To: Design. Subject: kick-off, 65 kg handling robot arm

Our dealers keep losing machine-tending jobs because our range stops below 50 kg. They need a floor-mounted six-axis handling robot arm that loads castings and shafts into machine tools. We plan 300 a year.

**What it must do**
- Carry 65 kg, centred 150 mm beyond the tool face, at 2,000 mm reach to the wrist centre.
- Turn at least 300° about its base.
- Reach 110°/s on the three main axes and 260°/s on the three wrist axes.
- Repeat within ±0.1 mm.
- After a runaway at full speed and load into an end of travel of a main axis, leave all gearing and bearings fit for use. ISO 10218-1 applies.

**Where it works**
- Beside machine tools, in coolant spray: IP56.
- Its feet must stand on a 600 mm square floor plate.
- It may weigh 620 kg, so that a dealer's truck can place it.

**What it connects to**
- Tool face to ISO 9409-1-100-6-M8.
- Our 400 V three-phase cabinet, which stands apart.
- An 8 mm air hose and a 24 V tool cable, both carried to the forearm.

**Service**
- Dealers have hand tools and a hoist. They must be able to change a motor or cable on site, and find the axis zeros again without a measuring rig.

**Money**
- Factory cost below €24,000 without the cabinet. Tooling for all parts together below €150,000.

**Means**
- We have machining centres, lathes, grinding, a paint line and an assembly hall. Around us are foundries for sand, gravity and pressure casting, a forge, gear cutters, sheet-metal and welding shops, rubber and plastics moulders, heat treaters, and the usual drive and bearing suppliers.

---

## What 65 kg at full stretch asks

**1. Load cases.** The worst pose, to within 1%, is the arm stretched out level. The load then hangs 850 + 950 + 200 + 150 = 2,150 mm from the shoulder. I estimate 75 kg for the lower arm, 70 kg for the elbow and 60 kg for forearm and wrist.

| Axis | Needed, N m | Given, rated / peak, N m |
|---|---|---|
| J1 | load 65 × 2.33² + arm 277 = 630 kg m²; × 2 rad/s² ≈ 1,260 | 2,760 / 6,900 |
| J2 | load 1,370 + arm 1,780 = 3,150 | 3,130 / 7,800 |
| J3 | load 830 + forearm 390 = 1,220 | 1,600 / 4,000 |
| J4, wrist bent | 65 × 9.81 × 0.35 = 223 | 245 / 740 |
| J5 | 223 | 240 / 715 |
| J6, load on its axis | inertia only | 165 / 410 |

J2 sets the design: every kilogram at the elbow costs it 8 N m, and every kilogram at the wrist 18 N m.

## Where the weight goes

**2. Plain serial arm.** A parallel link would move the elbow's 19 kg motor and 22 kg reducer down to the shoulder. That saves 41 × 9.81 × 0.85 ≈ 340 N m, or 11% of J2's load, but the link and its bearings put weight back and limit how far the elbow folds. Motor and reducer stay at the elbow.

**3. Link lengths.** The shoulder stands 180 forward of J1 and 545 up. The lower arm is 850 long. The forearm is 950 long and lies 195 above the elbow axis, so reach is 180 + 850 + √(950² + 195²) = 2,000 mm.

**4. Iron below, aluminium above.** Base, turret and lower arm are ductile iron, which is over twice as stiff as aluminium; in the first two its weight costs J2 nothing. Elbow, forearm, wrist and belt covers are A356, because their weight hangs on J2.

**5. Sand castings.** Nine castings in metal moulds would break the €150,000 tooling limit. Weldments need no patterns, but 300 sets a year of curved, sealed housings mean much welding and leak repair. Resin sand asks for 1° draft on long outside walls, 1.5° or more on most others, and about 3 mm of stock on machined faces.

## Six joints from few drives

**6. Reducers that carry the links.** Each joint is a two-stage cycloidal reducer whose own pair of angular-contact bearings carries the next link. A pilot centres the link. A dowel in a slot 0.02 wider and 1 longer clocks it, so the two fits don't fight. At J2, eighteen M12 screws hold the arm: 18 × 60 kN × 0.15 × 0.10 m ≈ 16 kN m by friction, above the 10.1 kN m of its hardest stop.

**7. Two motor sizes.** J1 to J3 share a 28 N m servo, J4 to J6 one of 3.18 N m. J3 could use a smaller motor, since its reducer limits it to 1,600 N m, but with the shared one dealers stock two motors, not three.

**8. Hollow J1 and J4.** A motor on either axis would block the cables. J1's stands 160 mm off centre and drives a 100-tooth gear with 28 teeth; J4's drives 78 teeth with 26. Steel sleeves of 60 and 35 mm bore keep the leads out of the grease. J2 and J3 have their motors on the axis.

**9. Belts in the wrist.** Shafts nested through J4 would fill the bore that the cables need. The J5 and J6 motors therefore lie across the fork, 172.5 and 265 mm behind the wrist centre. Peak belt pull is 9.5 N m / 19 mm = 500 N, on belts 15 wide; the maker's ratings must show that they bear it with their pretension, or they must be wider. J6 goes on through a mitre pair, so J5's motion also turns J6, and the controller corrects it. The reducer locates the wrist on one side. On the other, a ball bearing's outer ring slides in its bore, so the joint isn't over-constrained along its axis.

## A runaway at full speed

**10. Crush dampers.** J1's stretched arm carries ½ × 630 × 2.44² = 1.9 kJ, and an estimated 2.6 kJ with rotor and gears. A hard stop that gives 5 mm would see 520 kN. Single-use steel crush tubes hold the force down:

| Stop | Force × lever | Reducer's emergency limit |
|---|---|---|
| J1 | 40 kN × 0.245 m = 9.8 kN m | 15.6 |
| J2, forward | 65 kN × 0.156 m = 10.1 kN m | 15.6 |
| J2, rear | 45 kN × 0.220 m = 9.9 kN m | 15.6 |
| J3 | 46 kN × 0.133 m = 6.1 kN m | 8 |

The J4 main bearing sets two of these forces, as it allows 3.5 kN m for a moment. Tubes of 48 kN at J1 and 65 kN at the rear of J2 would put an estimated 3.9 on it, with the lower arm upright and the forearm level, and 4.5. J1's tube is therefore 94 long and yields at 40 kN, which with the weight gives √((3.9 × 40 / 48)² + 1.0²) = 3.4. The rear one of J2 is 76 long and yields at 45 kN. Weight takes 3.15 of that stop's torque and 1.0 of the bearing's load, so the bearing sees 1.0 + 3.5 × (9.9 − 3.15) / (14.3 − 3.15) = 3.1; the forward one gives 3.2. J2 leans back 99°.

J1's tube needs 2.6 kJ / 40 kN = 65 mm of its 66 mm stroke, and the others also have about 1 mm left. That leaves out any push from a motor still under power.

One damper between two shoes serves both ends of J1, which keeps ±163° of travel.

## Leads that twist and bend

**11. Harness.** J1 twists its leads 163° over 480 mm, or 340° a metre; J4 twists them 190° over 535 mm, or 355° a metre. Leads rated for 360° a metre are needed. Across J2 and J3 they run in corrugated conduits 1,100 and 950 long. Slit rubber inserts grip the leads. The harness is threaded through the J1 and J4 sleeves and laid into open holders. The air hose and tool cable end at a union and a socket on the forearm.

## Coolant outside, grease inside

**12. Seals and service.** O-rings close the reducers' fixed faces except under J1's case, shaft seals the turning ones, and flat gaskets the covers. The output seals of the J2, J3, J5 and J6 reducers aren't in the model yet and must be ordered with them. Eighteen plugs serve for filling, venting and draining. Reamed 5 mm holes on both sides of each joint take a pin gauge, which finds zero again after a motor or belt change.

**13. Feet on the diagonals.** They stay within 500 × 500 mm. Eight M20 anchors hold them. With the arm over a foot, the 10.1 kN m of J2's forward stop pulls the outer ones with 10.1 / (4 × 0.26 m) ≈ 10 kN each.

## Making
- Nine castings: sand cast, milled, drilled, painted.
- Pinions and centre gears: 16MnCr5, turned, hobbed, hardened.
- Shafts, sleeves, tool flange, stop pin, pinion washers, bearing spacers and most bearing housings: turned steel, with running seats ground. The J5 input housing is turned aluminium.
- Stop block and grommet plates: milled.
- Flat plates, hatches and gaskets: laser cut. Battery strap: laser cut and bent.
- Cable inserts: moulded nitrile rubber.
- Encoder battery board: FR4, etched and fitted with its components.
- Bought: motors, belts, pulleys, mitre gears, bearings, seals, dampers, connectors, and reducers. At 300 of each a year the reducers come with our screw circles and grooves.

## Assembly
1. Base, J1 damper, J1 reducer with gear and sleeve, then turret and J1 motor.
2. J2 reducer, stop block and motor, then the lower arm.
3. Elbow with its J3 and J4 drives, built on the bench.
4. Wrist, fork and J5 drive on the bench, then the forearm onto J4.
5. Harness, J6 motor and belt, connector box.
6. Leak test, grease, covers, zeroing, run-in.

For service, the belts lie behind two screwed covers, and the forearm's cable holder behind a third.

## Check against the brief
- **Reach:** met, 2,000 mm to the nearest millimetre.
- **Payload:** to be tested. J2 holds the stretched pose at just over its continuous rating, so long holds go on the brake. J5 has 17 N m left for the wrist's own weight.
- **Base rotation:** met, 326° for 300°.
- **Speeds:** missed at J2, J4 and J5 under full load, to be tested at the others. The ratios allow them; the slowest are J2 at 125°/s and J4 and J5 at 300°/s. But lifting the stretched arm at 110°/s takes 3,150 N m × 1.92 rad/s / 0.8 efficiency = 7.6 kW from a 4.4 kW motor. Before release, J2 therefore needs a motor whose short-time curve is proven to cover 28 N m, plus what acceleration takes, at 2,600 rpm; if that takes a stronger one than J1 and J3 have, dealers stock a third type. The model still shows the shared motor at J2. With the wrist bent, J4 and J5 each take 223 × 4.54 / 0.8 = 1.3 kW at 260°/s from 1 kW motors; these need the same proof for 3 N m plus acceleration at 4,200 rpm, or must be stronger.
- **Repeatability, IP56:** to be tested, IP56 once the missing seals are in.
- **Runaway:** to be tested. The J4 main bearing sees an estimated 3.4 kN m at the J1 stop, 3.2 at the forward J2 stop and 3.1 at the rear J2 stop, and allows 3.5 for a moment. With so little to spare, the J4 reducer must be checked after such a crash; if the test harms it, J1's tube must be softer and longer. The motors must be proven to lose power before contact: J2's peak torque and the weight, 7.8 + 3.15 = 11 kN m, would overcome its stops, however long their tubes. Stop lugs may also yield at their roots and need a crack check.
- **Mass:** met at an estimated 550 kg of 620; to be weighed.
- **Floor plate:** met, 500 mm square on 600.
- **Tool face, 400 V supply, air and tool cable:** met, with six M8 on a 100 mm circle, 400 V motors, an 8 mm union and a 24 V socket.
- **ISO 10218-1:** to be assessed together with the cabinet.
- **Service on site:** to be tried with a dealer. Each brake comes off with its motor, so the arm must first be slung from the hoist.
- **Cost and tooling:** not costed; suppliers' quotes are needed before release. Sand patterns, two motor sizes and bearings inside the reducers serve them.

One more trade-off: the J4 main bearing allows 1,764 N m, and weight alone takes 1,035. The controller slows any move that would pass 1,700.

design.py (build123d, millimetres) builds the pieces and their assembly, and ends with product, the parts list, where each made piece names the folder of its shop programs. Its other words: bodies: what moves as one, the first standing still; joins: how the copies of a body hold; joints: a tree, each at 0 in the pose drawn; couples: gears, screws, belts and cables; cables: drawn only; order: each copy with the way it comes from, and how far; show: about six seconds of the product at work; stands: false if it is held, hung or bolted down; mounted: what a wall, door or bench holds; yearly: how many are made in a year; spec: the ratings, loads, sizes and flows of such a product; drives: what moves each axis; tools: tool points with their payload. Part 1 of 5:

FILE: design.py
"""Six-axis handling robot, 65 kg at 2000 mm. Z is up, the arm reaches toward -Y, the shoulder axis runs along X."""

import math
from collections import namedtuple
from functools import cache

from build123d import *


X, Y, Z = Vector(1, 0, 0), Vector(0, 1, 0), Vector(0, 0, 1)
ON_END = (Align.CENTER, Align.CENTER, Align.MIN)


def frame(origin, up, along=None):
    return Plane(origin, along or (Y if abs(up.X) > 0.9 else X), up)


def polar(r, degrees):
    return (r * math.cos(math.radians(degrees)), r * math.sin(math.radians(degrees)))


def ring(count, pcd, start=0):
    return tuple(polar(pcd / 2, start + 360 * k / count) for k in range(count))


def corners(w, h):
    return [(sx * w / 2, sy * h / 2) for sx, sy in ((1, 1), (-1, 1), (-1, -1), (1, -1))]


def mirrored(points):
    return [*points, *[(u, -v, *rest) for u, v, *rest in reversed(points) if v]]


def rise(run, angle=None):
    """What a drafted wall gains over a run."""
    return abs(run) * math.tan(math.radians(angle or LONG_DRAFT))


def turned_over(at):
    return Plane(at.origin, at.x_dir, -at.z_dir)


# ---------------------------------------------------------------- axes
J2_OUT, J2_UP, LOWER_ARM, J4_UP, FOREARM, HAND = 180, 545, 850, 195, 950, 200
LEAN = 38
J2_AT = Vector(0, -J2_OUT, J2_UP)
J3_AT = J2_AT + Vector(0, *polar(LOWER_ARM, 90 - LEAN))
J5_AT = J3_AT + Vector(0, -FOREARM, J4_UP)
ON_ARM, ON_ELBOW, ON_WRIST = Pos(J2_AT) * Rot(-LEAN, 0, 0), Pos(J3_AT), Pos(J5_AT)

STOCK, DRAFT, LONG_DRAFT = 3, 1.5, 1  # machining stock and draft of the castings; draft of their long outside walls
PLAY, GRIP, TIGHT, SLIDE = 0.06, 0.02, 0.01, 0.02  # off every spigot; off a tight seat (N7); on a tight journal (k5); play of the one ring of each bearing that slides
END_FLOAT, SHAFT_FLOAT = 0.5, 0.1  # axial room of a floating outer ring, and of the cross shaft between its two
PITCH = {3: 0.5, 4: 0.7, 5: 0.8, 6: 1, 8: 1.25, 10: 1.5, 12: 1.75, 16: 1.5}
CLEAR = {3: 3.4, 4: 4.5, 5: 5.5, 6: 6.6, 8: 9, 10: 11, 12: 13.5}
HEAD = {3: 5.5, 4: 7, 5: 8.5, 6: 10, 8: 13, 10: 16, 12: 18}
SOCKET = {3: 2.5, 4: 3, 5: 4, 6: 5, 8: 6, 10: 8, 12: 10}
SINK = {4: 8, 5: 10, 6: 11, 8: 15, 10: 18, 12: 20}
CORD, GROOVE_W, GROOVE_DEEP = 2, 2.7, 1.5  # O-ring cord and its groove: 25% squeeze, 78% fill
ZERO_HOLE = (5, 6)  # reamed on both sides of each joint; a gauge with pins drops in when the axis stands as drawn

# ---------------------------------------------------------------- servo motors: flange face at z = 0, shaft along +Z
# Stator: outside and bore; stack: where the laminations start behind the flange face, and their length; vents: count, circle and diameter of the holes that lighten the rotor;
# sockets for power and encoder: place and thread. The main motor's 28 Nm ask 16 kPa of its air gap
Motor = namedtuple("Motor", "size corner notch flange length cap_d cap pilot pcd screw shaft reach key tap stator stack vents sockets")
BIG = Motor(size=176, corner=233, notch=54, flange=20, length=157, cap_d=96, cap=50, pilot=114.3, pcd=200, screw=12,
            shaft=35, reach=70, key=(10, 8, 50), tap=12, stator=(156, 114), stack=(20, 90), vents=(8, 76, 22), sockets=(((88, 24, -128), 40), ((88, -30, -128), 23)))
SMALL = Motor(size=80, corner=104, notch=26, flange=7, length=135, cap_d=46, cap=30, pilot=70, pcd=90, screw=5,
              shaft=19, reach=35, key=(6, 6, 22), tap=5, stator=(68, 38), stack=(23, 61), vents=None, sockets=(((0, -13, -165), 12), ((0, 13, -165), 12)))
WINDING, BEARING_HUB, AIR_GAP = 8, 6, 0.8  # how far the end windings stand out of the stack, and the shields' hubs reach in under them
PILOT_H, COLLAR, SOCKET_H, ANGLED_OUT = 3, 5, 12, (14, 0, 10)  # the last is where the lead leaves an angled plug

# ---------------------------------------------------------------- cycloidal reducers: back of the flange at z = 0, output toward +Z
Reducer = namedtuple("Reducer", "flange_d flange body front rear carrier out back bore pcd count screw bolts bolt through")
J1 = Reducer(436, 20, 356, 34, 28, 320, 41, 60, 112, 410, 16, 12, tuple(polar(146, 45 + 90 * k + a) for k in range(4) for a in (-16, 0, 16)), 12, True)
J2 = Reducer(325, 30, 280, 89, 30, 246, 95, 30, 56, 304, 16, 12,
             tuple(polar(r, 60 + 120 * k + a) for k in range(3) for r, a in ((106, -27), (106, -9), (106, 9), (106, 27), (92, -18), (92, 18))), 12, False)
J3 = Reducer(238, 24, 200, 58, 24, 172, 64, 24, 56, 220, 16, 10, ring(15, 140), 10, False)
J4 = Reducer(222, 16, 184, 43, 28, 168, 48, 28, 56, 204, 12, 8, ring(10, 146, 18), 8, False)
J5 = Reducer(159, 16, 136, 42, 12, 118, 49, 14, 30, 148, 12, 6,
             tuple(polar(43, 60 + 120 * k + a) for k in range(3) for a in (-16, 16)), 10, True)  # two screws go through each of the three posts between its crankshafts
J6 = Reducer(144, 35, 122, 57, 14, 104, 58, 14, 30, 133, 16, 5, ring(8, 80, 22.5), 6, False)
DOWEL = {J1: (10, 146), J2: (10, 103), J3: (8, -70), J4: (6, 73), J5: (6, -44), J6: (6, -40)}  # clocks each link on its carrier: diameter, place along X
DOWEL_FLOAT = 1  # the link's slot is so much longer than the dowel, along the radius: the pilot alone centres the link, and the slot's flanks clock it
CARRIER_SEAL = {J1: 136, J2: 82, J3: 62.5, J4: 65, J5: 54.5, J6: 31}  # radius of each face O-ring
CASE_SEAL = {J2: [-5], J3: [-5], J4: [-5], J5: [J5.flange + 5, -5], J6: [-5]}  # heights of the O-rings on the pilots
J1_SEAL, INPUT_GAP = (J1.carrier, 340, 8), 1  # oil seal in each end of the J1 case; room round an input gear
J4_OUT_SEAL, J4_NOSE, J4_GREASE_RING = (J4.carrier, 182, 7), 190, (174, 10)  # oil seal in the nose of the J4 case, and the groove between it and the front bearing
CRANKS = {J1: (184, 66), J2: (96, 60), J3: (76, 40), J5: (62, 36)}  # circle of the three crankshafts, and their spur gears
J5_SUNK = 12  # the J5 reducer's front turns so deep in the wrist body, which leaves room behind it for the input bearing
J6_GRIP = 22  # the J6 case screws lie in open notches

# ---------------------------------------------------------------- spur stages, belts and mitre pair
Spur = namedtuple("Spur", "module wheel pinion width hub pcd screw bore bearing")
J1_SPUR = Spur(module=2.5, wheel=100, pinion=28, width=22, hub=150, pcd=128, screw=8, bore=76, bearing=(90, 115, 13))  # 61818
J4_SPUR = Spur(module=1.5, wheel=78, pinion=26, width=16, hub=84, pcd=68, screw=5, bore=44, bearing=(50, 65, 7))  # 61810
J1_CENTRES, J4_CENTRES = (s.module * (s.wheel + s.pinion) / 2 for s in (J1_SPUR, J4_SPUR))
BACKLASH, RECESS, HUB_STEP = 0.1, 3, 4
J1_PINION_L, J1_PINION_HUB, J1_PINION_SINK = 94, 56, (48, 20)
J4_PINION_L, J4_PINION_HUB = 31, 32
J1_WASHER, J4_WASHER = (46, CLEAR[12], 6), (26, CLEAR[5], 3)
Sleeve = namedtuple("Sleeve", "d bore length flange_d flange pcd screw grooves")
J1_SLEEVE = Sleeve(70, 60, 170, 100, 8, 86, 6, (10, 162))
J4_SLEEVE = Sleeve(42, 35, 124, 66, 5, 55, 4, (8,))
J4_SEAL = (42, 55, 7)
BELT_PITCH, BELT_W, BELT_BACK = 5, 15, 1.7  # HTD 5M
MOTOR_TEETH, J5_TEETH, PULLEY_L, PULLEY_AT, J5_PULLEY_AT = 24, 28, 28, 7, 12
J5_CENTRES, J6_CENTRES = 172.5, 265  # belts 475-5M and 650-5M
MITRE_MODULE, MITRE_TEETH, MITRE_BACK, MITRE_BORE, MITRE_KEY = 2, 20, 37, 14, (5, 5, 14)
SUPPORT_BEARING, SHAFT_BEARING, J5_BEARING, SHAFT_SEAL = (80, 100, 10), (20, 42, 12), (20, 42, 16), (25, 42, 7)
SUPPORT_SEAL = (78, SUPPORT_BEARING[1] + SLIDE, 10)  # 78 x 100 x 10, as it sits in the support bearing's bore; its lip faces the open gap of the fork
SHIM, LOCKNUT, SUPPORT_RING = (22, MITRE_BORE, 0.5), (32, 20, 6), (26, 20.1, 2)  # DIN 988, KM4 and DIN 988: outside, bore, thickness
BEARING_SPACER, RETAINER = (25, 20.2, 18), (70, 37, 2)  # between two inner rings; on the outer ring of the J5 input bearing
RETAINER_SCREWS = ring(4, 58)

# ---------------------------------------------------------------- end stops
# Each end of J1, J2 and J3 meets a single-use crush damper beyond its range, J1 by 0.9 degrees and the others by 1.5. The energies are those of the stretched arm at full speed with 65 kg
# centred 150 mm beyond the flange, with the rotor, its gears and the work of gravity over the stroke; the stops' torques stay under the reducers' emergency ratings of 15.6 kNm (J1, J2) and 8 kNm (J3).
#   J1: 2.6 kJ, 40 kN at R245 over 65 mm; the turret stands before it reaches 180 degrees
#   J2: forward 2.2 kJ, 65 kN at R156 over 34 mm, which leaves the elbow's drum above the floor; rearward 2.4 kJ, 45 kN at R220 over 53 mm
#   J3: 1.1 kJ, 46 kN at R133 over 24 mm
Damper = namedtuple("Damper", "d length stud thread studs newtons stroke")
J1_DAMPER, J2_DAMPER, J3_DAMPER = Damper(24, 94, 8, 7, 2, 40000, 66), Damper(28, 54, 10, 14, 1, 65000, 35), Damper(24, 35, 8, 7, 1, 46000, 25)
J2_REAR_DAMPER = Damper(28, 76, 10, 14, 1, 45000, 54)  # longer and softer, as J1's is, to spare the J4 main bearing
J1_RANGE, J2_RANGE, J3_RANGE, OVERRUN = 163, (-99, 105), (-140, 70), 1.5  # J1 each way from ahead; J2 rearward and forward from upright; J3 from square

# ---------------------------------------------------------------- harness fittings
CONDUIT, INSERT, INSERT_SEAT, HOLE_GRIP = 42.5, (46, 15), 45, 0.3  # NW36 conduit; a rubber insert, its seat, and what its holes are under the leads
HOLDER, HOLDER_SCREWS, HOLDER_GRIP = (50, 74, 29), [(0, -28), (0, 28)], 13  # one half: length, width, height
GLAND, GLAND_FLANGE, GLAND_BORE, GLAND_POCKET, GLAND_SCREWS = (56, 56, 16), 6, 38, 13.5, corners(44, 44)
# Each lead's diameter and place in its bundle; the webs between the holes of an insert are 2.2 at least
MAIN_LEADS = {"J1 power": (11, (4, 6.6)), "J1 encoder": (7, (-5, 13.6)), "J2 power": (11, (4, -6.6)), "J2 encoder": (7, (-5, -13.6))}
WRIST_LEADS = {"J5 power": (8, (-8.6, -8)), "J5 encoder": (6, (-4.6, 3.4)), "J6 power": (8, (-0.8, 11.8)), "J6 encoder": (6, (-0.3, -3.6)), "air": (8, (5.5, 3.5)), "tool": (7, (0, -12.3))}
ARM_LEADS = {**WRIST_LEADS, "J3 power": (11, (10, -7.2)), "J3 encoder": (7, (-10.5, 9.8)), "J4 power": (8, (-13.8, 0.7)), "J4 encoder": (6, (8.3, 12.3)), "earth": (5, (15.2, 1.6))}

# ---------------------------------------------------------------- base
BASE_H, BASE_R, BASE_WALL, SKIRT_H, WAIST_R, RIM_R, BOSS_D, BOSS_H = 172, 190, 12, 96, 181, 206, 34, 36
FOOT_TIP, FOOT_W, FOOT_T, FOOT_R, GUSSET_T, GUSSET_TIP = 297, 152, 25, 34, 14, 256
ANCHOR_R, ANCHOR_GAP, ANCHOR_D, ANCHOR_FACE, PIN_R, PIN_D = 260, 68, 22, 42, 232, 8  # M20 anchors and locating pins
PAD_X, PAD_Y, PAD_T, PAD_HOLES = 217, 97, 20, (47, 82)
NECK_W, NECK_H, NECK_END, NECK_Z, NECK_FLANGE = 150, 116, 294, 85, (180, 146, 18)
RIM_PAD, RIM_SLOT, RIM_PAD_AT = (50, 38, 223), (36, 10, 4), -129  # width, height, radius; the slot in it; angle
J1_STOP_R, STOP_PIN, STOP_SHANK, STOP_GROOVE = 245, (26, 18), (22, 34), (1, 6.5)
# The J1 damper lies between two shoes in a cradle on the neck. The pin comes in through a notch and drives one shoe; the other bears on the far wall
CRADLE, CRADLE_POCKET, CRADLE_FLOOR, CRADLE_NOTCH = (148, 190, 280), (114, 50), 144, (32, 158)  # width, front and back; notch: width, floor
SHOE, SHOE_HOLE, SHOE_Y, SHOE_SCREW_Z = (48, 32, 8), (0, 2), J1_STOP_R - 1, 167
J1_DRAIN_AT, J1_DRAIN_Z, DRAIN_TUBE = 45, -14, (12, 32, 9)  # the port below the J1 reducer's gears: angle, height; its extension through the base: outside, length, thread
BOX_W, BOX_H, BOX_L, BOX_R, BOX_WALL, BOX_BACK, BOX_FRONT, GASKET = 304, 130, 63, 6, 5, 12, 9, 1
BOX_FACE, BOX_WINDOW, BOX_SCREWS = (NECK_FLANGE[0], NECK_H), (130, 96), corners(160, 76)  # toward the base
HATCH, HATCH_T, HATCH_WINDOW, HATCH_SCREWS = (88, BOX_H), 8, (70, 96), corners(68, 114)
BATTERY_AT, BOARD_AT = HATCH_AT = [(side * (BOX_W - HATCH[0]) / 2, 0) for side in (1, -1)]
HAN_AT, HAN_FLANGE, HAN_HOLES, HAN_WINDOW, HAN_DEEP = [(33, 0), (-33, 0)], (43, 114, 5), corners(32, 103), (35, 87), 18  # size 16B bulkhead housings
HAN_LEVERS = (57, 128)  # over the two locking levers
AIR_DEEP, LUG_ARM = 42, 12
AIR_UNION = (16, 19, 14, 18)  # thread M16 x 1.5, across flats, the collets' sleeves, length inside
BOARD, BOARD_HOLES, SPACER = (56, 70, 1.6), corners(46, 60), (6, 3.2, 8)
BOARD_IN, BOARD_OUT = (-12, -22), (0, 22)  # sockets for the battery and for the encoders
BATTERY, STRAP_W, STRAP_HOLES = (52, 52, 27), 24, [(0, -38), (0, 38)]

# ---------------------------------------------------------------- turret
DISC_R, DISC_LOW, DISC_TOP, SKIRT_R, CEILING, STEP_R, STEP_TOP = 231, 178, 228, 222, 210, 185, 268
J1_GEAR_Z, J1_ROOM_R, J1_HUB_TOP = 226, 132, 282
COLUMN = [(-135, 68), (-135, -62), (-45, -125), (150, -125), (150, 68)]
COLUMN_TOP, COLUMN_WALL = 387, 10
DRUM_R, DRUM_LIP, J2_SEAT_X, J2_MOTOR_X, MOTOR_WALL, MOTOR_BOSS, DRUM_SLANT = 175, -76, -50, 10, 17, (28, 10), 15
RIB_X, RIB_T, RIB_FOOT, APRON = -45, 18, (-218, -240), (-232, -220, 305)  # the apron between the ribs: front, back, lower edge
PEDESTAL_R, PINION_WELL, J1_MOTOR_Z, PLATE_T = 56, 82, 324, 15
ZERO_LUG, ZERO_LUG_T = [(-114, 177), (-114, 211, 4), (-66, 211, 4), (-62, 188, 6), (-8, 172), (-8, 168), (-70, 168), (-70, 177)], 30
GROMMET, GROMMET_HOLE, GROMMET_SCREWS = (60, 68, 8), 14, [(-20, -25), (-20, 25), (20, 0)]
FEED_PAD = (60, 46)  # it leads from the riser on the disc's rim to the thick step
ROOF_HOLE, ROOF_HOLE_AT, HOLDER_EAR = (90, 66), (19, 10), 18  # the harness rises through the roof of the column to an ear on the drum
JACK_BOSS, STOP_LUG = (26, 8), (20, 35)  # the stop pin's lug: radius, height
PLUG, PORT_WELL = 8, (20, 5)  # grease plug and the cast well round a port in a joint face
STOP_SCREW, STOP_RADII, STOP_FOOT = 2.5 * 360 / J2.count, (141, 173), (mirrored([(129, 74), (160, 74), (174, 32)]), 20)  # angle of the middle screw; foot: outline, height
STOP_AT, STOP_POST, STOP_DAMPER = STOP_SCREW - 8, (34, 26.5, 61), (156, 47)  # post: face, angle of its back, height; damper: radius, height

# ---------------------------------------------------------------- lower arm: Z runs from J2 to J3, Y to the rear
HUB2_R, HUB3_R, ARM_WAIST, ARM_WALL, ARM_PARTING = 142, 110, 89, 12, -172
HUB2_X, HUB3_X, FLOOR2_X, FLOOR3_X, CUP2_R, CUP3_R = -141, -160, -166, -183, 127, 101
ARM_SIDE = [(-146, -160), (-222, -160), (-287, 175, 300), (-290, 705, 300), (-228, 985), (-168, 985)]
ARM_BEVEL = [(20, 150, 172), (110, 100, 138), (205, 57, 111), (400, 51, 95), (670, 52, 92), (790, 84, 114), (870, 100, 134)]  # z, y at the crown, y at the flank
BEVEL_X = (-287, -214)
CLUSTER_PAD, CUP2_LEDGE, CUP3_STEP = (78, 72, 3), (105, 40), (85, 6)  # inner radius, arc, height; distance from J2, height; radius, height
ARM_ZERO_LUG = (-118, 176, 210)  # its end and its radii; it lines up with the turret's lug
REAR_LUG, REAR_LUG_X = [(200, 0, 4), (250, 0, 6), (250, 56, 10), (214, 56, 10)], -98  # as it lies on the rear damper of J2
FRONT_LUG, FRONT_LUG_X = [(132, 0), (165, 0, 3), (159, -26, 12), (128, -56, 3), (112, -47)], -114  # on the hub's underside, as it meets the forward damper
FRONT_TOE = [(162, -3), (136, 26), (130, -3)]  # it spreads the lug's load into the hub
J3_POST, J3_POST_X, J3_DAMPER_AT = (121, 184, 30), -106, (133, -118)  # the post for the J3 dampers: its radii and its width at them; their radius and X
POST_WEB, POST_RECESS = 16, (18, 3)  # each J3 damper stands in a recess of the post: what is left between the two; reach round the damper's axis, radius at the floor
CORE_PLUG = (45, 9, 1.5)

# ---------------------------------------------------------------- elbow: origin on J3
ELBOW_R, ELBOW_LIP, J3_SEAT_X, J3_MOTOR_X, J3_WALL, J3_WEB, ELBOW_SLANT, ELBOW_SLANT_X = 130, -130, -100, -46, 26, 11, 22, 54
J4_R, J4_SEAT_Y, J4_GEAR_Y, J4_MOTOR_Y = 116, -149, -109, -73
CHEEK_X, POCKET_X, REAR_BOX, ELBOW_WALL = (-126, -57), (-45, 8), ((-100, 26), (-80, 25), (118, 282)), 8
BOX_TIE, BOX_TIE_AT = (10, 42), (-83, 126)  # closes the nook between the rear box, the cheek and the J4 barrel
# A shroud covers the top of the J3 reducer, and a buttress at each of its ends meets a damper on the lower arm. Each: J3's angle then, its outline along and across the post, and its extent in X
SHROUD, J3_STOP_GAP = (76, 178), POST_WEB / 2 + J3_DAMPER.length
J3_LUGS = [(J3_RANGE[0] - OVERRUN, [(106, J3_STOP_GAP), (146, J3_STOP_GAP, 3), (140, 64, 12), (92, 96), (80, 84)], (0, -131)),
           (J3_RANGE[1] + OVERRUN, [(106, -J3_STOP_GAP), (141, -J3_STOP_GAP, 3), (132, -66, 3), (100, -66)], (CHEEK_X[1], ELBOW_LIP))]
VISOR = ([(106, J3_STOP_GAP), (135, J3_STOP_GAP, 3), (116, 70, 4), (94, 70)], (-130, -157))  # the shroud's rear end runs on over the arm's hub, and bears no load
LUG_TOE = 30  # it spreads a buttress's load into the drum
ZERO_PAD = 28

# ---------------------------------------------------------------- forearm and wrist: origin at the wrist centre
TUBE_R, TUBE_WALL, FLANGE_R, FLANGE_T, CONE_R, CONE_L, SCALLOP = 59, 8, 95, 20, 85, 72, 25
TUBE_END = FOREARM + J4_SEAT_Y - J4.out + RECESS
NEAR_X, NEAR_IN, NEAR_DRUM, NEAR_R, NEAR_TAIL = -140, -112, -77, 104, (300, 64, 56)  # tail: end, half height, radius
FAR_X, FAR_IN, FAR_DRUM, FAR_R, FAR_TAIL = 88, 75, 52, 77, (350, 53, 26)
BAY, BAY_FAR_END, BAY_H, BAY_WALL = (116, 300), 322, 58, 7  # the motor bay along Y
HAND_HOLES = [(258, 48), (170, 56)]  # to the plugs of J6 and J5: middle and length
TAIL_BOSS = (28, 54)  # joins the far tail to the blend, behind its cover screw
BAY_BOSS = (12, 8)  # behind each far cover screw that runs into the bay's wall: diameter and length
BLEND = [(262, -119, 78, 57.5, 10), (292, -116, 78, 58.5, 20), (325, -96, 76, 59.5, 38), (365, -68, 64, 60, 54), (410, -57, 57, 57, 56)]  # y, x0, x1, half height, radius
DOME = [(0, 92, (289, 53, 46)), (18, 89, (270, 51, 44)), (32, 84, (250, 48, 41)), (42, 76, (232, 43, 37)), (47, 64, (216, 35, 30))]  # near cover: height, radius, tail
FAR_COVER, COVER_WALL, COVER_GRIP, COVER_BOSS_R = (42, 12), 5, 8, 8.5  # far cover: depth, edge radius
NEAR_SCREWS, FAR_SCREWS = mirrored([(293, 0), (183, 68), (68, 87), (-97, 0)]), mirrored([(340, 0), (160, 55), (-23, 62)])
TENSION_PLATE, TENSION_T, TENSION_SLOTS, SLOT = (126, 82), 5, corners(106, 58), 5
FORK_BOSS = (-104, 158, (36, 70), 93)  # x, y, size, top
VALVE_PAD, VALVE_PAD_AT, VALVE_SCREWS = (84, 66), (-18, 408), corners(64, 48)
VALVE_LIP = 29  # the pad overhangs its foot on the near side only
CLAMP_COVER, CLAMP_COVER_T, CLAMP_WINDOW, CLAMP_SCREWS = (96, 100), 4, (60, 80), corners(78, 76)  # over the harness holder in the tube
FOREARM_WASHER = (21, 8.4, 4)  # no cutter reaches the scallops' floors, which the core forms square; these spread a screw's 30 kN to 106 MPa
WRIST_R, WRIST_X, WRIST_WALL, WRIST_NECK, NECK_BAND, J6_SEAT_Z = 80, (-74, 49), 11, 72, (-92, 2), -128  # band: where it starts, its step
J6_WEB, J6_ROOM = (47, 66), (40, 83)  # the web below the wrist centre; radius of the room under it, and how far down it stays so narrow
CARTRIDGE_PILOT, CARTRIDGE_END, CARTRIDGE_SCREWS = (52, 10), 95, ring(6, 66)
CARTRIDGE_PLAY = 0.2  # the support bearing centres the cartridge before its screws are tightened
J6_PILOT, J6_FLANGE, J6_SCREWS = 52, (75, 8), ring(4, 63, 45)  # the J6 input housing
TOOL_D, TOOL_PCD, TOOL_PILOT, TOOL_SPIGOT = 125, 100, (63, 6), 50  # ISO 9409-1-100-6-M8
TOOL_T = HAND + J6_SEAT_Z - J6.out

# ---------------------------------------------------------------- seats, each in the frame of its link
J1_SEAT = frame((0, 0, BASE_H), Z)
J1_GEAR = frame((0, 0, J1_GEAR_Z), Z)
J1_MOTOR = frame((0, J1_CENTRES, J1_MOTOR_Z), -Z)
J2_SEAT = frame(J2_AT + X * J2_SEAT_X, -X)
J2_MOTOR = frame(J2_AT + X * J2_MOTOR_X, -X)
J3_SEAT = frame(X * J3_SEAT_X, -X)
J3_MOTOR = frame(X * J3_MOTOR_X, -X)
J4_SEAT = frame((0, J4_SEAT_Y, J4_UP), -Y)
J4_GEAR = frame((0, J4_GEAR_Y, J4_UP), Y)
J4_MOTOR = frame((J4_CENTRES, J4_MOTOR_Y, J4_UP), -Y)
J5_SEAT = frame(X * (WRIST_X[0] + J5_SUNK + RECESS - J5.out), X)
J5_MOTOR = frame((NEAR_X, J5_CENTRES, 0), -X)
J6_SEAT = frame(Z * J6_SEAT_Z, -Z)
J6_MOTOR = frame((FAR_X, J6_CENTRES, 0), X, -Y)
NEAR_FACE, FAR_FACE = frame(X * NEAR_X, -X), frame(X * FAR_X, X)
CARTRIDGE = frame(X * WRIST_X[1], X)
NECK_FACE = frame((0, NECK_END, NECK_Z), Y)
HUB2, HUB3 = frame(X * HUB2_X, X, Vector(0, *polar(1, LEAN))), frame((HUB3_X, 0, LOWER_ARM), X, Vector(0, *polar(1, LEAN)))
TUBE_FACE = frame(Y * TUBE_END, Y)
TURRET_GROMMET, ELBOW_GROMMET = frame((-137, 30, 347), -X, -Y), frame((-101, -10, 222), -X, -Y)
GLAND_WALL, ELBOW_GLAND = frame((0, BASE_R + 6, NECK_Z), Y), frame((-5, REAR_BOX[1][1], J4_UP), Y)
BASE_GLANDS, BASE_EARTH = [(-30, 10), (30, 10)], (0, -33)  # on that wall
EAR_FACE = frame((0, -3, 590), Vector(*polar(1, 90 - LONG_DRAFT)), Z)
TURRET_HOLDERS = [EAR_FACE.shift_origin(EAR_FACE.from_local_coords((0, v))) for v in (4, 80)]  # for the arm's leads, and for those of J1 and J2
ARM_PAD, ARM_EARTH = frame((-156, 47, 570), X), (-20, 0)
ARM_HOLDERS = [frame(ARM_PAD.origin + Z * 50 * side, X, Y * side) for side in (-1, 1)]
ELBOW_HOLDER = frame((ELBOW_GLAND.origin.X, *polar(ELBOW_R + 5, 35)), Vector(0, *polar(1, 35)), Vector(0, *polar(1, 125)))
FOREARM_HOLDER, CLAMP_FACE = frame((-HOLDER[2], 420, 0), X, -Y), frame((TUBE_R + 3, 420, 0), X)  # on two bosses in the tube, and the opening that faces it
CORE_HOLES = [frame((-156.5, -12, 330), X), frame((-161.5, -12, 600), X)]
REAR_DAMPER = frame((-114, 40, COLUMN_TOP - 4), Z)
STOP_SEAT = frame(J2_AT + X * (J2_SEAT_X - J2.flange), -X, Vector(0, *polar(1, STOP_SCREW)))
BOX_AIR = frame((BOX_W / 2 - rise(AIR_DEEP + STOCK, DRAFT), 0, AIR_DEEP), X.rotate(Axis.Y, -DRAFT))
OUTLETS, AIR_OUTLET, TOOL_OUTLET = frame((-18, 335, BAY_H + 6), Z), (-14, 0), (14, 0)


# ---------------------------------------------------------------- modelling helpers; they work in the BuildPart that is open
def outline(points, at=Plane.XY):
    """A polygon; a third number rounds that corner."""
    with BuildSketch(at) as sketch:
        with BuildLine():
            Polyline(*[p[:2] for p in points], close=True)
        make_face()
        for u, v, radius in (p for p in points if len(p) > 2):
            fillet(sketch.vertices().sort_by_distance((u, v, 0))[0], radius)
    return sketch.sketch


def spin(points, at=Plane.XY, mode=Mode.ADD, arc=360):
    """Revolves an outline (radius, height) about the normal of a plane."""
    revolve(outline(points, Plane(at.origin, at.x_dir, -at.y_dir)), Axis(at.origin, at.z_dir), arc, mode=mode)


def prism(points, at, start, end, mode=Mode.ADD):
    extrude(outline(points, at.offset(start)), end - start, at.z_dir, mode=mode)


def drafted(points, at, *lengths, mode=Mode.ADD, taper=LONG_DRAFT):
    """An outline drawn away from its plane by each of the lengths, and narrowing as it goes."""
    with BuildPart(mode=Mode.PRIVATE) as halves:
        for length in lengths:
            extrude(outline(points, at), abs(length), at.z_dir * math.copysign(1, length), taper=taper)
    add(halves.part, mode=mode)


def rounds(d, start, end, at=Plane.XY, points=((0, 0),), mode=Mode.ADD):
    with BuildSketch(at.offset(start)) as sketch:
        with Locations(*points):
            Circle(d / 2)
    extrude(sketch.sketch, end - start, at.z_dir, mode=mode)


def slab(w, h, radius, start, end, at=Plane.XY, centre=(0, 0), mode=Mode.ADD):
    prism([(centre[0] + u, centre[1] + v, radius)[: 3 if radius else 2] for u, v in corners(w, h)], at, start, end, mode)


def pad_on(w, h, radius, start, end, at, centre=(0, 0), taper=2 * DRAFT):
    """A raised pad, of this size at its face and wider at its root."""
    drafted([(centre[0] + u, centre[1] + v, radius) for u, v in corners(w, h)], at.offset(end), start - end, taper=-taper)


def cones(d, start, end, at=Plane.XY, points=((0, 0),), mode=Mode.ADD, taper=2 * DRAFT):
    """Round bosses or wells, of this diameter at their end and wider at their start."""
    with BuildPart(mode=Mode.PRIVATE) as cone:
        spin([(0, start), (d / 2 + rise(end - start, taper), start), (d / 2, end), (0, end)])
    add([place * cone.part for place in spots(at, points)], mode=mode)


def bore(d, start, end, at=Plane.XY, points=((0, 0),)):
    rounds(d, start, end, at, points, Mode.SUBTRACT)


def blend(part, radius):
    """Rounds the corners that the last feature has made."""
    fillet(part.edges(Select.NEW), radius)


FRONT = Plane((0, 0, 0), X, -Y)  # outlines in (x, z)


# ---------------------------------------------------------------- machined features: each lies in a plane whose normal points at the spindle
FLAT_CORNER, POINT_ANGLE, TWIST_ANGLE = 10, 140, 118
Seat = namedtuple("Seat", "name at d cored depth rise lead", defaults=(0, STOCK, 0))  # a round face, or with a lead-in a fitted bore
Flat = namedtuple("Flat", "name at w h rise", defaults=(STOCK,))
Slot = namedtuple("Slot", "name at w length depth")  # along X of its plane
Holes = namedtuple("Holes", "name at points d depth kind rise point", defaults=("drill", 0, POINT_ANGLE))  # kind: drill, tap, ream or sink


def fitted(name, at, d, depth):
    return Seat(name, at, d, d - 2 * STOCK, depth, 0, 0.8)


def drilled(holes):
    """Diameter and full depth of the drill that opens these holes."""
    if holes.kind == "tap":
        return round(holes.d - PITCH[holes.d] + 0.001, 1), holes.depth + 2 * PITCH[holes.d]
    return (holes.d - 0.2, holes.depth + (0.5 if holes.point == TWIST_ANGLE else 1)) if holes.kind == "ream" else (holes.d, holes.depth)


def machine(cuts):
    for cut in cuts:
        if isinstance(cut, Flat):
            slab(cut.w, cut.h, FLAT_CORNER, 0, cut.rise + 1, cut.at, mode=Mode.SUBTRACT)
        elif isinstance(cut, Slot):
            with BuildSketch(cut.at) as sketch:
                SlotOverall(cut.length, cut.w)
            extrude(sketch.sketch, -cut.depth, mode=Mode.SUBTRACT)
        elif isinstance(cut, Seat):
            r, top = cut.d / 2, cut.rise + 1
            mouth = [(r, -cut.lead), (r + cut.lead, 0), (r + cut.lead, 0.01), (0, 0.01)] if cut.lead else [(r, top), (0, top)]
            spin([(0, -cut.depth), (r, -cut.depth), *mouth], cut.at, Mode.SUBTRACT)
        else:
            d, depth = drilled(cut)
            point = 0 if cut.kind == "sink" else d / 2 / math.tan(math.radians(cut.point / 2))
            pilot = [(d / 2, -depth), (d / 2, -cut.depth)] if d < cut.d else []
            with BuildPart(mode=Mode.PRIVATE) as hole:
                spin([(0, -depth - point), *pilot, (cut.d / 2, -cut.depth), (cut.d / 2, cut.rise + 0.01), (0, cut.rise + 0.01)])
            add([place * hole.part for place in spots(cut.at, cut.points)], mode=Mode.SUBTRACT)


def spots(at, points, lift=0, on=Location()):
    return [on * at.location * Pos(u, v, lift) for u, v in points]


def case_holes(reducer):
    return ring(reducer.count, reducer.pcd, 180 / reducer.count)


def motor_holes(motor):
    return ring(4, motor.pcd, 45)


def reducer_seat(name, at, reducer, face_d, thread, depth):
    return [Seat(f"{name} reducer face", at, face_d, reducer.body - 2 * STOCK), fitted(f"{name} reducer pilot", at, reducer.body, depth),
            Holes(f"{name} case screws", at, case_holes(reducer), reducer.screw, thread, "tap")]


def dowel_slot(name, at, reducer, depth=None):
    d, x = DOWEL[reducer]
    return Slot(f"{name} dowel slot", at.shift_origin(at.from_local_coords((x, 0))), d + SLIDE, d + DOWEL_FLOAT, depth or d + 1)


def carrier_seat(name, at, reducer, cored, depth=RECESS):
    return [Seat(f"{name} carrier pilot", at, reducer.carrier, cored, depth, 0, 0.8), dowel_slot(name, at.offset(-depth), reducer)]


def motor_pilot(name, at, wall):
    """Bored from the reducer's side, in one set-up with the reducer's pilot."""
    return [fitted(f"{name} motor pilot", at.offset(wall), BIG.pilot, wall + STOCK + 1), Seat(f"{name} motor pilot", turned_over(at), BIG.pilot, BIG.pilot, 1, 0, 0.8)]


def zero_holes(*places):
    return [Holes("zero hole", at, [(0, 0)], *ZERO_HOLE, "ream", 1, TWIST_ANGLE) for at in places]


def radial(axis, r, degrees, along):
    """A plane on a barrel about X or Z, facing outward."""
    way = Vector(0, *polar(1, degrees)) if axis == X else Vector(*polar(1, degrees))
    return frame(way * r + axis * along, way, axis)


def pad(name, at, size, screws, thread, depth):
    return [Flat(f"{name} pad", at, size[0] + 12, size[1] + 12), Holes(f"{name} screws", at, screws, thread, depth, "tap")]


# ---------------------------------------------------------------- base
FEET = [frame((0, 0, 0), Z, Vector(*polar(1, 45 + 90 * k))) for k in range(4)]
ANCHORS = [tuple(foot.from_local_coords((ANCHOR_R, side * ANCHOR_GAP / 2)))[:2] for foot in FEET for side in (-1, 1)]
SOLE, FOOT_TOP = frame((0, 0, 0), -Z), frame((0, 0, FOOT_T - 2), Z)
PINS = ring(4, 2 * PIN_R, 45)
SHOE_SCREWS = [frame((side * (J1_DAMPER.length + SHOE[2]) / 2, SHOE_Y + SHOE[0] / 2 + 10, SHOE_SCREW_Z), Y) for side in (-1, 1)]  # they pinch the shoes, and let them slip in a crash
BASE_JIG = [
    Holes("anchor holes", FOOT_TOP, ANCHORS, ANCHOR_D, FOOT_T + 4, rise=2),
    Holes("locating pin holes", FOOT_TOP, PINS, PIN_D, FOOT_T + 4, rise=2),
    *[Holes("lifting bracket screws", frame(X * side * PAD_X, X * side, Y * side), [(y, z) for y in (-PAD_Y, PAD_Y) for z in PAD_HOLES], 10, 18, "tap", 1) for side in (-1, 1)],
    *[Holes("shoe screws", at, [(0, 0)], 6, 10, "tap", 2) for at in SHOE_SCREWS],
    Holes("way to the J1 drain", radial(Z, RIM_R, J1_DRAIN_AT, BASE_H + J1_DRAIN_Z), [(0, 0)], DRAIN_TUBE[0] + 2, RIM_R - J1.body / 2 + 6, rise=1)]
BASE_CUTS = [
    Seat("sole of the wall", SOLE, 2 * BASE_R + 8, 2 * (BASE_R - BASE_WALL) - 8),
    *[Flat("sole of a foot", turned_over(foot).shift_origin(foot.x_dir * (FOOT_TIP - 72)), 156, FOOT_W + 50) for foot in FEET],
    *reducer_seat("J1", J1_SEAT, J1, J1.pcd + BOSS_D + 6, 23, J1.rear + 4),
    *[Seat("anchor washer face", FOOT_TOP.shift_origin((x, y, FOOT_T - 2)), ANCHOR_FACE, ANCHOR_D, 0, 2) for x, y in ANCHORS],
    *pad("box", NECK_FACE, NECK_FLANGE, BOX_SCREWS, 6, 14),
    Flat("gland wall", GLAND_WALL, BOX_WINDOW[0] - 4, BOX_WINDOW[1] - 4)]
BASE_LAST = [
    Holes("gland holes", GLAND_WALL, BASE_GLANDS, GLAND_BORE, 40),
    Holes("gland screws", GLAND_WALL, [(x + u, y + v) for x, y in BASE_GLANDS for u, v in GLAND_SCREWS], 4, 11.5, "tap"),
    Holes("earth screw", GLAND_WALL, [BASE_EARTH], 6, 12, "tap"),
    *zero_holes(radial(Z, RIM_R, 22.5, BASE_H - 12))]


def base_room():
    """The hollow under the J1 reducer and the cable tunnel to the box."""
    inner, pilot = BASE_R - BASE_WALL, J1.body / 2 - STOCK
    with BuildPart() as part:
        spin([(0, -STOCK), (inner, -STOCK), (inner - 2, SKIRT_H - 12, 10), (WAIST_R - 14, SKIRT_H + 2, 10), (WAIST_R - 14, 122, 8), (pilot, 132, 8), (pilot, BASE_H + STOCK), (0, BASE_H + STOCK)])
        slab(*BOX_WINDOW, 14, GLAND_WALL.origin.Y + STOCK - NECK_END, STOCK, NECK_FACE)
        for x, y in PINS:
            spin([(0, -STOCK), (13, -STOCK), (11, 6, 2), (0, 6)], frame((x, y, 0), Z))
    return part.part


def cradle_room(above=0):
    with BuildPart() as part:
        slab(*CRADLE_POCKET, 3, CRADLE_FLOOR, BASE_H + STOCK + above, centre=(0, SHOE_Y + (CRADLE_POCKET[1] - SHOE[0]) / 2))
        fillet(part.edges().group_by(Axis.Z)[0], 2.5)
    return part.part


def keystone(w, h, radius):
    """A rounded rectangle on the neck's face, drafted from the sole."""
    return [(u + math.copysign(rise(h), u) * (v > 0), v, radius) for u, v in corners(w, h)]


@cache
def base_casting():
    """Drawn from its sole; the hollow under the rim is cored."""
    top, (cradle, front, back), (notch, notch_floor) = BASE_H + STOCK, CRADLE, CRADLE_NOTCH
    with BuildPart() as part:
        with BuildSketch(Plane.XY.offset(-STOCK)):
            with PolarLocations(FOOT_TIP - 90, 4, 45):
                RectangleRounded(180, FOOT_W, FOOT_R)
        extrude(amount=FOOT_T + STOCK, taper=DRAFT)
        fillet(part.edges().group_by(Axis.Z)[-1], 5)
        spin([(0, -STOCK), (BASE_R + 1, -STOCK), (BASE_R - 2, SKIRT_H, 5), (WAIST_R, SKIRT_H + 2), (WAIST_R, SKIRT_H + 8, 6), (RIM_R, BASE_H - BOSS_H, 20), (RIM_R, top), (0, top)])
        blend(part, 6)
        with BuildPart(mode=Mode.PRIVATE) as boss:
            spin([(0, BASE_H - BOSS_H - 6), (BOSS_D / 2 + rise(BOSS_H), BASE_H - BOSS_H + 2, 9), (BOSS_D / 2, top), (0, top)])
        add([place * boss.part for place in spots(Plane.XY, case_holes(J1))])
        for foot, side in zip(FEET, (1, -1, 1, -1)):
            edge = Plane(foot.y_dir * side * (FOOT_W / 2 - 11), foot.x_dir, -foot.y_dir)
            with BuildPart(mode=Mode.PRIVATE) as gusset:
                prism([(150, 10), (150, SKIRT_H - 3), (198, SKIRT_H - 3, 14), (GUSSET_TIP, FOOT_T - 2), (GUSSET_TIP, 10)], edge, -GUSSET_T, GUSSET_T)
                drafted(corners(2 * FOOT_TIP, GUSSET_T + 2), frame(edge.origin, Z, foot.x_dir), SKIRT_H, mode=Mode.INTERSECT)
            add(gusset.part)
            blend(part, 3)
        with BuildPart(mode=Mode.PRIVATE) as lugs:
            for y in (-PAD_Y, PAD_Y):
                drafted([(u, y + v) for u, v in corners(2 * PAD_X + 2, PAD_T + 2)], SOLE.offset(STOCK), -SKIRT_H - 2 * STOCK)
            fillet(lugs.edges().group_by(Axis.Z)[-1].filter_by(Axis.Y), 6)
        add(lugs.part)
        prism(keystone(NECK_W, NECK_H, 14), NECK_FACE, -NECK_END + 140, STOCK)
        blend(part, 3)
        prism(keystone(*NECK_FLANGE[:2], 14), NECK_FACE, -NECK_FLANGE[2], STOCK)
        blend(part, 3)
        drafted([(u, (front + back) / 2 + v, 5) for u, v in corners(cradle, back - front)], Plane.XY.offset(CRADLE_FLOOR - 12), top - CRADLE_FLOOR + 12)
        spin([(J1_STOP_R + side * (notch / 2 + flare), z) for side, flare, z in ((-1, 0, notch_floor), (1, 0, notch_floor), (1, 1, top), (-1, 1, top))], mode=Mode.SUBTRACT)
        add(cradle_room(), mode=Mode.SUBTRACT)
        rim_pad = radial(Z, RIM_PAD[2], RIM_PAD_AT, top - RIM_PAD[1] / 2)
        slab(RIM_PAD[1], RIM_PAD[0], 0, -30, 0, rim_pad)
        slab(RIM_SLOT[1], RIM_SLOT[0], 3, -RIM_SLOT[2], 0, rim_pad, (6, 0), Mode.SUBTRACT)
        add(base_room(), mode=Mode.SUBTRACT)
    return part.part


def make_base():
    with BuildPart() as part:
        add(base_casting())
        machine(BASE_JIG + BASE_CUTS + BASE_LAST)
    return part.part


# ---------------------------------------------------------------- connector box: its back on z = 0, the base toward +Z
BOX_REAR, BOX_PAD = frame((0, 0, 0), -Z), frame(Z * BOX_L, Z)
BOX_JIG = [Holes("air inlet", BOX_AIR, [(0, 0)], AIR_UNION[0], 16, "tap", 1)]
BOX_CUTS = [
    Flat("gasket face", BOX_REAR, BOX_W + 12, BOX_H + 12),
    Holes("hatch screws", BOX_REAR, [(x + u, v) for x, _ in HATCH_AT for u, v in HATCH_SCREWS], 4, 8.5, "tap"),
    Holes("connector screws", BOX_REAR, [(x + u, v) for x, _ in HAN_AT for u, v in HAN_HOLES], 4, 7.5, "tap"),
    Flat("base face", BOX_PAD, BOX_FACE[0] + 12, BOX_FACE[1] + 12),
    Holes("box screws", BOX_PAD, BOX_SCREWS, CLEAR[6], BOX_FRONT + 1)]


def box_room():
    with BuildPart() as part:
        with BuildSketch(Plane.XY.offset(BOX_BACK)):
            RectangleRounded(BOX_W - 2 * BOX_WALL - 1, BOX_H - 2 * BOX_WALL - 1, BOX_R)
        extrude(amount=BOX_L - BOX_FRONT - BOX_BACK, taper=DRAFT)
        fillet(part.edges().group_by(Axis.Z)[0] + part.edges().group_by(Axis.Z)[-1], 3)
        slab(*BOX_WINDOW, 14, BOX_L - BOX_FRONT - 1, BOX_L + STOCK)
        for size, radius, centres in ((HATCH_WINDOW, 6, HATCH_AT), (HAN_WINDOW, 4, HAN_AT)):
            for centre in centres:
                slab(*size, radius, -STOCK, BOX_BACK + 1, centre=centre)
        cones(AIR_UNION[0] + 12, 0, 11, turned_over(BOX_AIR), mode=Mode.SUBTRACT)
    return part.part


@cache
def box_casting():
    with BuildPart() as part:
        with BuildSketch(Plane.XY.offset(-STOCK)):
            RectangleRounded(BOX_W, BOX_H, BOX_R)
        extrude(amount=BOX_L, taper=DRAFT)
        fillet(part.edges().group_by(Axis.Z)[-1], 3)
        pad_on(*BOX_FACE, 14, -STOCK - 1, STOCK, BOX_PAD)
        blend(part, 2)
        add(box_room(), mode=Mode.SUBTRACT)
    return part.part


def make_connector_box():
    with BuildPart() as part:
        add(box_casting())
        machine(BOX_JIG + BOX_CUTS)
    return part.part


# ---------------------------------------------------------------- turret
J1_BEARING_Z = J1_GEAR_Z + J1_SPUR.width + HUB_STEP
J1_OUT = frame(Z * (BASE_H + J1.out), -Z)
STOP_PIN_SEAT = frame((0, -J1_STOP_R, DISC_LOW), -Z)
COLUMN_BOSS = frame((-98, -105, 343), Vector(*polar(1, 235)), Z)
PIN_SCREW = frame(STOP_PIN_SEAT.origin + Vector(*polar(STOP_LUG[0], -20), STOP_SHANK[1] / 2), Vector(*polar(1, -20)), Z)
J1_PLUGS = [frame((PEDESTAL_R + 4, J1_CENTRES, 290), X), radial(Z, STEP_R, 20, 244)]  # vent and inlet
J2_PLUGS = [frame(J2_AT + Vector(J2_MOTOR_X - PORT_WELL[1], *polar(125, a)), X) for a in (90, 330)]  # vent and inlet
TURRET_JACKS = ring(2, J1.pcd, 150)  # screws in these bear on the J1 case and lift the turret off its pilot

TURRET_JIG = [
    Holes("jacking holes", frame(Z * (DISC_TOP + JACK_BOSS[1]), Z), TURRET_JACKS, 8, 22 + JACK_BOSS[1], "tap", 1),
    *[Holes("holder screws", at, HOLDER_SCREWS, 6, 15, "tap", 1) for at in TURRET_HOLDERS],
    Holes("drain of the column", frame((-85, COLUMN[0][1], STEP_TOP + 5), Y), [(0, 0)], 10, COLUMN_WALL + 3),
    Holes("screw for a dress pack", COLUMN_BOSS, [(0, 0)], 10, 12, "tap", 1),
    Holes("stop pin's set screw", PIN_SCREW, [(0, 0)], 6, 13, "tap", 4),
    Holes("J1 grease way", J1_PLUGS[1], [(0, 0)], 6.8, STEP_R - J1_ROOM_R + 3, rise=2),
    *[Holes("J1 grease port", at, [(0, 0)], PLUG, 24, "tap", 2) for at in J1_PLUGS],
    *[Holes("J2 grease port", at, [(0, 0)], PLUG, MOTOR_WALL, "tap", 1) for at in J2_PLUGS]]
TURRET_CUTS = [
    Seat("skirt", frame(Z * DISC_LOW, -Z), 2 * (J1_STOP_R + STOP_LUG[0] + 6), 2 * SKIRT_R - 6),
    *carrier_seat("J1", J1_OUT.offset(RECESS), J1, 2 * J1_ROOM_R - 4),
    Holes("J1 carrier screws", J1_OUT, J1.bolts, J1.bolt, 25, "tap"),
    Seat("bearing relief", frame(Z * (J1_BEARING_Z + J1_SPUR.bearing[2]), -Z), J1_SPUR.bearing[1] - 8, J1_SLEEVE.d - 2 * STOCK, 2, STOCK),
    fitted("centre gear bearing", frame(Z * J1_BEARING_Z, -Z), J1_SPUR.bearing[1] + SLIDE, J1_SPUR.bearing[2] + END_FLOAT),
    fitted("sleeve bore", frame(Z * (J1_BEARING_Z + J1_SPUR.bearing[2] + 2), -Z), J1_SLEEVE.d, J1_HUB_TOP - J1_BEARING_Z - J1_SPUR.bearing[2] - 1),
    Holes("stop pin", STOP_PIN_SEAT, [(0, 0)], STOP_SHANK[0], STOP_SHANK[1] + 3, "ream"),  # right through, so that a bent pin can be driven out
    Flat("J1 motor face", turned_over(J1_MOTOR), BIG.size + 8, BIG.size + 6, STOCK + 1.5),
    Seat("J1 motor pilot", turned_over(J1_MOTOR), BIG.pilot, 78, PILOT_H + 1, 0, 0.8),
    Holes("J1 motor screws", turned_over(J1_MOTOR), motor_holes(BIG), BIG.screw, PLATE_T + 4, "tap"),
    Seat("damper face", REAR_DAMPER, J2_DAMPER.d + 6, 0, 0, 4),
    Holes("damper stud", REAR_DAMPER, [(0, 0)], J2_DAMPER.stud, J2_DAMPER.thread + 8, "tap"),
    *reducer_seat("J2", J2_SEAT, J2, J2.flange_d + 3, 23, J2.rear + 2),
    *pad("grommet", TURRET_GROMMET, GROMMET, GROMMET_SCREWS, 4, 9),
    Holes("grommet hole", TURRET_GROMMET, [(-8, 0)], GROMMET_HOLE, 16),
    Seat("J2 motor face", turned_over(J2_MOTOR), 282, BIG.pilot - 2 * STOCK),
    *motor_pilot("J2", J2_MOTOR, MOTOR_WALL),
    Holes("J2 motor screws", turned_over(J2_MOTOR), motor_holes(BIG), BIG.screw, 18, "tap")]
TURRET_LAST = zero_holes(radial(Z, DISC_R, 22.5, DISC_LOW + 20), frame(J2_AT + Vector(ZERO_LUG[1][0] + 12, 0, ZERO_LUG[1][1]), Z))


def drum_side(z, inset=0):
    """X of the turret's slanted motor side at a height."""
    return (J2_UP + DRUM_R - z) * math.tan(math.radians(DRUM_SLANT)) - inset


def turret_room():
    """Gear room, pinion well and the cable room in the column."""
    bearing_r, sleeve_r, floor = J1_SPUR.bearing[1] / 2 - STOCK, J1_SLEEVE.d / 2 - STOCK, J1_BEARING_Z + J1_SPUR.bearing[2] - STOCK
    with BuildPart() as part:
        with BuildSketch(Plane.XY.offset(STEP_TOP)) as plan:
            Polygon(*COLUMN, align=None)
            offset(amount=-COLUMN_WALL)
            fillet(plan.vertices(), 8)
        extrude(amount=COLUMN_TOP - COLUMN_WALL - STEP_TOP)
        prism([(-200, STEP_TOP), (drum_side(STEP_TOP, RIB_T), STEP_TOP), (drum_side(COLUMN_TOP, RIB_T), COLUMN_TOP), (-200, COLUMN_TOP)], FRONT, -200, 200, Mode.INTERSECT)
        spin([(0, STEP_TOP), (70, STEP_TOP), (54, J1_HUB_TOP), (0, J1_HUB_TOP)], mode=Mode.SUBTRACT)
        spin([(0, DISC_LOW - STOCK), (SKIRT_R + 1, DISC_LOW - STOCK), (SKIRT_R, CEILING, 4), (J1_ROOM_R, CEILING), (J1_ROOM_R, J1_BEARING_Z, 3), (bearing_r, J1_BEARING_Z),
              (bearing_r, floor), (sleeve_r, floor), (sleeve_r, J1_HUB_TOP + 1), (0, J1_HUB_TOP + 1)])
        rounds(PINION_WELL, -STOCK - 2, J1_MOTOR_Z - J1_GEAR_Z + 4, J1_MOTOR)
        spin([(0, -J2_DAMPER.thread - 5), (24, -J2_DAMPER.thread - 5, 4), (38, -3), (0, -3)], REAR_DAMPER, Mode.SUBTRACT)
        slab(*ROOF_HOLE, 30, COLUMN_TOP - COLUMN_WALL - 1, COLUMN_TOP + STOCK, centre=ROOF_HOLE_AT)
    return part.part


@cache
def turret_casting():
    """Drawn both ways along the shoulder axis from the plane of J1; the pocket between the ribs and the nook beside the rear rib are cored."""
    (side, back), _, (_, front), (far, _), _ = COLUMN
    foot, low, roof, axis = DISC_TOP - 14, DISC_LOW - STOCK, COLUMN_TOP + 1, frame(J2_AT, X)
    with BuildPart() as part:
        # the column, and two ribs with a pocket between them, carry the shoulder drum
        prism([(side, back - rise(side), 8), *[(*p, 8) for p in COLUMN[1:3]], (far, front), (far, back - rise(far)), (0, back)], Plane.XY, STEP_TOP - 20, roof + 1)
        prism([(x, roof - rise(x)) for x in (-far, 0, far)] + [(far, 450), (-far, 450)], FRONT, -200, 200, Mode.SUBTRACT)
        with BuildPart(mode=Mode.PRIVATE) as rib:
            drafted([(RIB_FOOT[1] - 1, foot - 1, 10), (front + 20, foot - 1), (front + 20, COLUMN_TOP - 10), (-J2_OUT, COLUMN_TOP + 30), (-J2_OUT - 93, COLUMN_TOP + 30), (RIB_FOOT[1] - 21, 330, 100)], Plane.YZ, far)
            prism([(RIB_X, foot - 2), (RIB_X, 450), (drum_side(450, RIB_T), 450), (drum_side(DISC_TOP + 12, RIB_T), DISC_TOP + 12, 12), (60, DISC_TOP + 1), (30, foot - 2)], FRONT, -front, 400, Mode.SUBTRACT)
        add(rib.part)
        prism([(APRON[0], APRON[2], 4), (APRON[1], APRON[2], 4), (APRON[1], COLUMN_TOP + 20), (APRON[0], COLUMN_TOP + 20)], Plane.YZ, RIB_X + 4, far)
        drafted([(RIB_FOOT[0], foot), (back - 3, foot), (back - 3, COLUMN_TOP - 2), (-J2_OUT + 166, J2_UP + 44), (-J2_OUT - 150, J2_UP - 84)], Plane.YZ.offset(RIB_X + RIB_T), -RIB_T)
        spin([(0, DRUM_LIP), (DRUM_R + 1 - rise(DRUM_LIP), DRUM_LIP, 4), (DRUM_R + 1, 0), (DRUM_R + 1 - rise(far), far), (0, far)], axis)
        blend(part, 3)
        prism([(70, 200), (drum_side(226), 226, 26), (drum_side(760), 760), (300, 760), (300, 200)], FRONT, -200, 400, Mode.SUBTRACT)
        prism(ZERO_LUG, Plane(J2_AT, X, -Y), -ZERO_LUG_T / 2, ZERO_LUG_T / 2)
        # disc, step and stop lug
        spin([(0, low), (DISC_R + 0.6, low), (DISC_R - 0.6, DISC_TOP - 2, 12), (STEP_R + 1, DISC_TOP, 5), (STEP_R - 1, STEP_TOP - 4, 6), (60, STEP_TOP), (0, STEP_TOP)])
        pad_on(*FEED_PAD, 8, STEP_R - DISC_R - 12, 0, frame((DISC_R, 0, DISC_TOP + 6), X))
        lug, height = STOP_LUG
        prism([(-30, 20 - J1_STOP_R), (-17, -lug - J1_STOP_R, 15), (17, -lug - J1_STOP_R, 15), (30, 20 - J1_STOP_R)], Plane.XY, low, DISC_LOW + height)
        # J1 motor pedestal, pads and bosses
        rounds(2 * PEDESTAL_R, PLATE_T - 1, J1_MOTOR_Z - DISC_TOP + 8, J1_MOTOR)
        blend(part, 5)
        with BuildPart(mode=Mode.PRIVATE) as plate:
            half, rear, under, over = BIG.size / 2, J1_CENTRES + BIG.size / 2, J1_MOTOR_Z - PLATE_T - 1.5, J1_MOTOR_Z + STOCK + 1.5
            drafted([(back - 5, under), (rear, under), (rear, over), (back - 5, over)], Plane.YZ, half + 1, -half - 1)
            prism([(-half, back - 4), (half, back - 4), (half, rear - rise(half) - 0.2, 16), (0, rear - 0.2), (-half, rear - rise(half) - 0.2, 16)], Plane.XY, under - 1, over + 1, Mode.INTERSECT)
        add(plate.part)
        blend(part, 4)
        pad_on(GROMMET[0] - 2, GROMMET[1] + 2, 8, -8, STOCK, TURRET_GROMMET)
        blend(part, 3)
        with BuildPart(mode=Mode.PRIVATE) as ear:
            slab(HOLDER[0] + 8, 2 * HOLDER[1] + 6, 0, -HOLDER_EAR - 4, 0, TURRET_HOLDERS[0].shift_origin((TURRET_HOLDERS[0].origin + TURRET_HOLDERS[1].origin) / 2))
            drafted([(EAR_FACE.origin.Y + u, EAR_FACE.origin.Z + v) for u, v in corners(2 * HOLDER_EAR + 4, HOLDER[0] + 4)], Plane.YZ, far, RIB_X, mode=Mode.INTERSECT)
        add(ear.part)
        for x, y in TURRET_JACKS:  # each boss widens into the step
            r = JACK_BOSS[0] / 2
            drafted([(-r, -r, r - 2), (5 * r, -r - 8), (5 * r, r + 8), (-r, r, r - 2)], frame((x, y, DISC_TOP - 4), Z, X * -math.copysign(1, x)), JACK_BOSS[1] + 4, taper=10)
        spin([(0, -16), (19, -16), (17, 0, 4), (0, 0)], COLUMN_BOSS)
        blend(part, 3)
        slab(12, 84, 5, -16, -8, COLUMN_BOSS, (-46, 4))
        blend(part, 3)
        cones(22, -12, 0, J1_PLUGS[0])
        # reducer room and motor well
        lip, seat, pilot, wall, well = J2.flange_d / 2 + 4, J2_SEAT_X - STOCK, J2.body / 2 - STOCK, BIG.pilot / 2 - STOCK, DRUM_R - 16
        floor, face = J2_MOTOR_X - MOTOR_WALL, J2_MOTOR_X + STOCK
        spin([(0, -111), (lip + rise(seat + 111, DRAFT), -111), (lip, seat), (pilot, seat), (pilot - rise(seat - floor, DRAFT), floor, 3), (wall, floor), (wall - 0.5, 0), (wall, face),
              (well, face, 8), (well + rise(far - face, DRAFT), far), (0, far)], axis, Mode.SUBTRACT)
        cones(MOTOR_BOSS[0], MOTOR_WALL - 1, MOTOR_WALL + MOTOR_BOSS[1], J2_MOTOR, motor_holes(BIG))  # the motor's screws end blind, clear of the grease
        blend(part, 2)
        for at in J2_PLUGS:
            cones(PORT_WELL[0], PORT_WELL[1] + STOCK, 0, at, mode=Mode.SUBTRACT)
        add(turret_room(), mode=Mode.SUBTRACT)
    return part.part


def make_turret():
    with BuildPart() as part:
        add(turret_casting())
        machine(TURRET_JIG + TURRET_CUTS + TURRET_LAST)
    return part.part


# ---------------------------------------------------------------- lower arm
CUP2, CUP3 = turned_over(HUB2).offset(HUB2_X - FLOOR2_X), turned_over(HUB3).offset(HUB3_X - FLOOR3_X)
ARM_PLUGS = [(CUP2, [polar(48, a) for a in (35, 205)]), (CUP3, ring(2, 84, 90))]  # over the carriers' gear pockets
UPRIGHT = Plane((0, 0, 0), Vector(0, *polar(1, LEAN)), X)  # Y of this plane points up when the arm stands as drawn
AT_REAR_STOP, AT_FRONT_STOP = (frame((0, 0, 0), X, Vector(0, *polar(1, a))) for a in (OVERRUN - J2_RANGE[0], STOP_AT - J2_RANGE[1] - OVERRUN))  # the dampers' axes, seen from the arm
POST_FLANKS = [Vector(math.sin(math.radians(DRAFT)), side * math.cos(math.radians(DRAFT))) for side in (-1, 1)]
J3_DAMPERS = [frame((J3_DAMPER_AT[1], math.copysign(POST_WEB / 2, way.Y), LOWER_ARM - J3_DAMPER_AT[0]), way, Z) for way in POST_FLANKS]
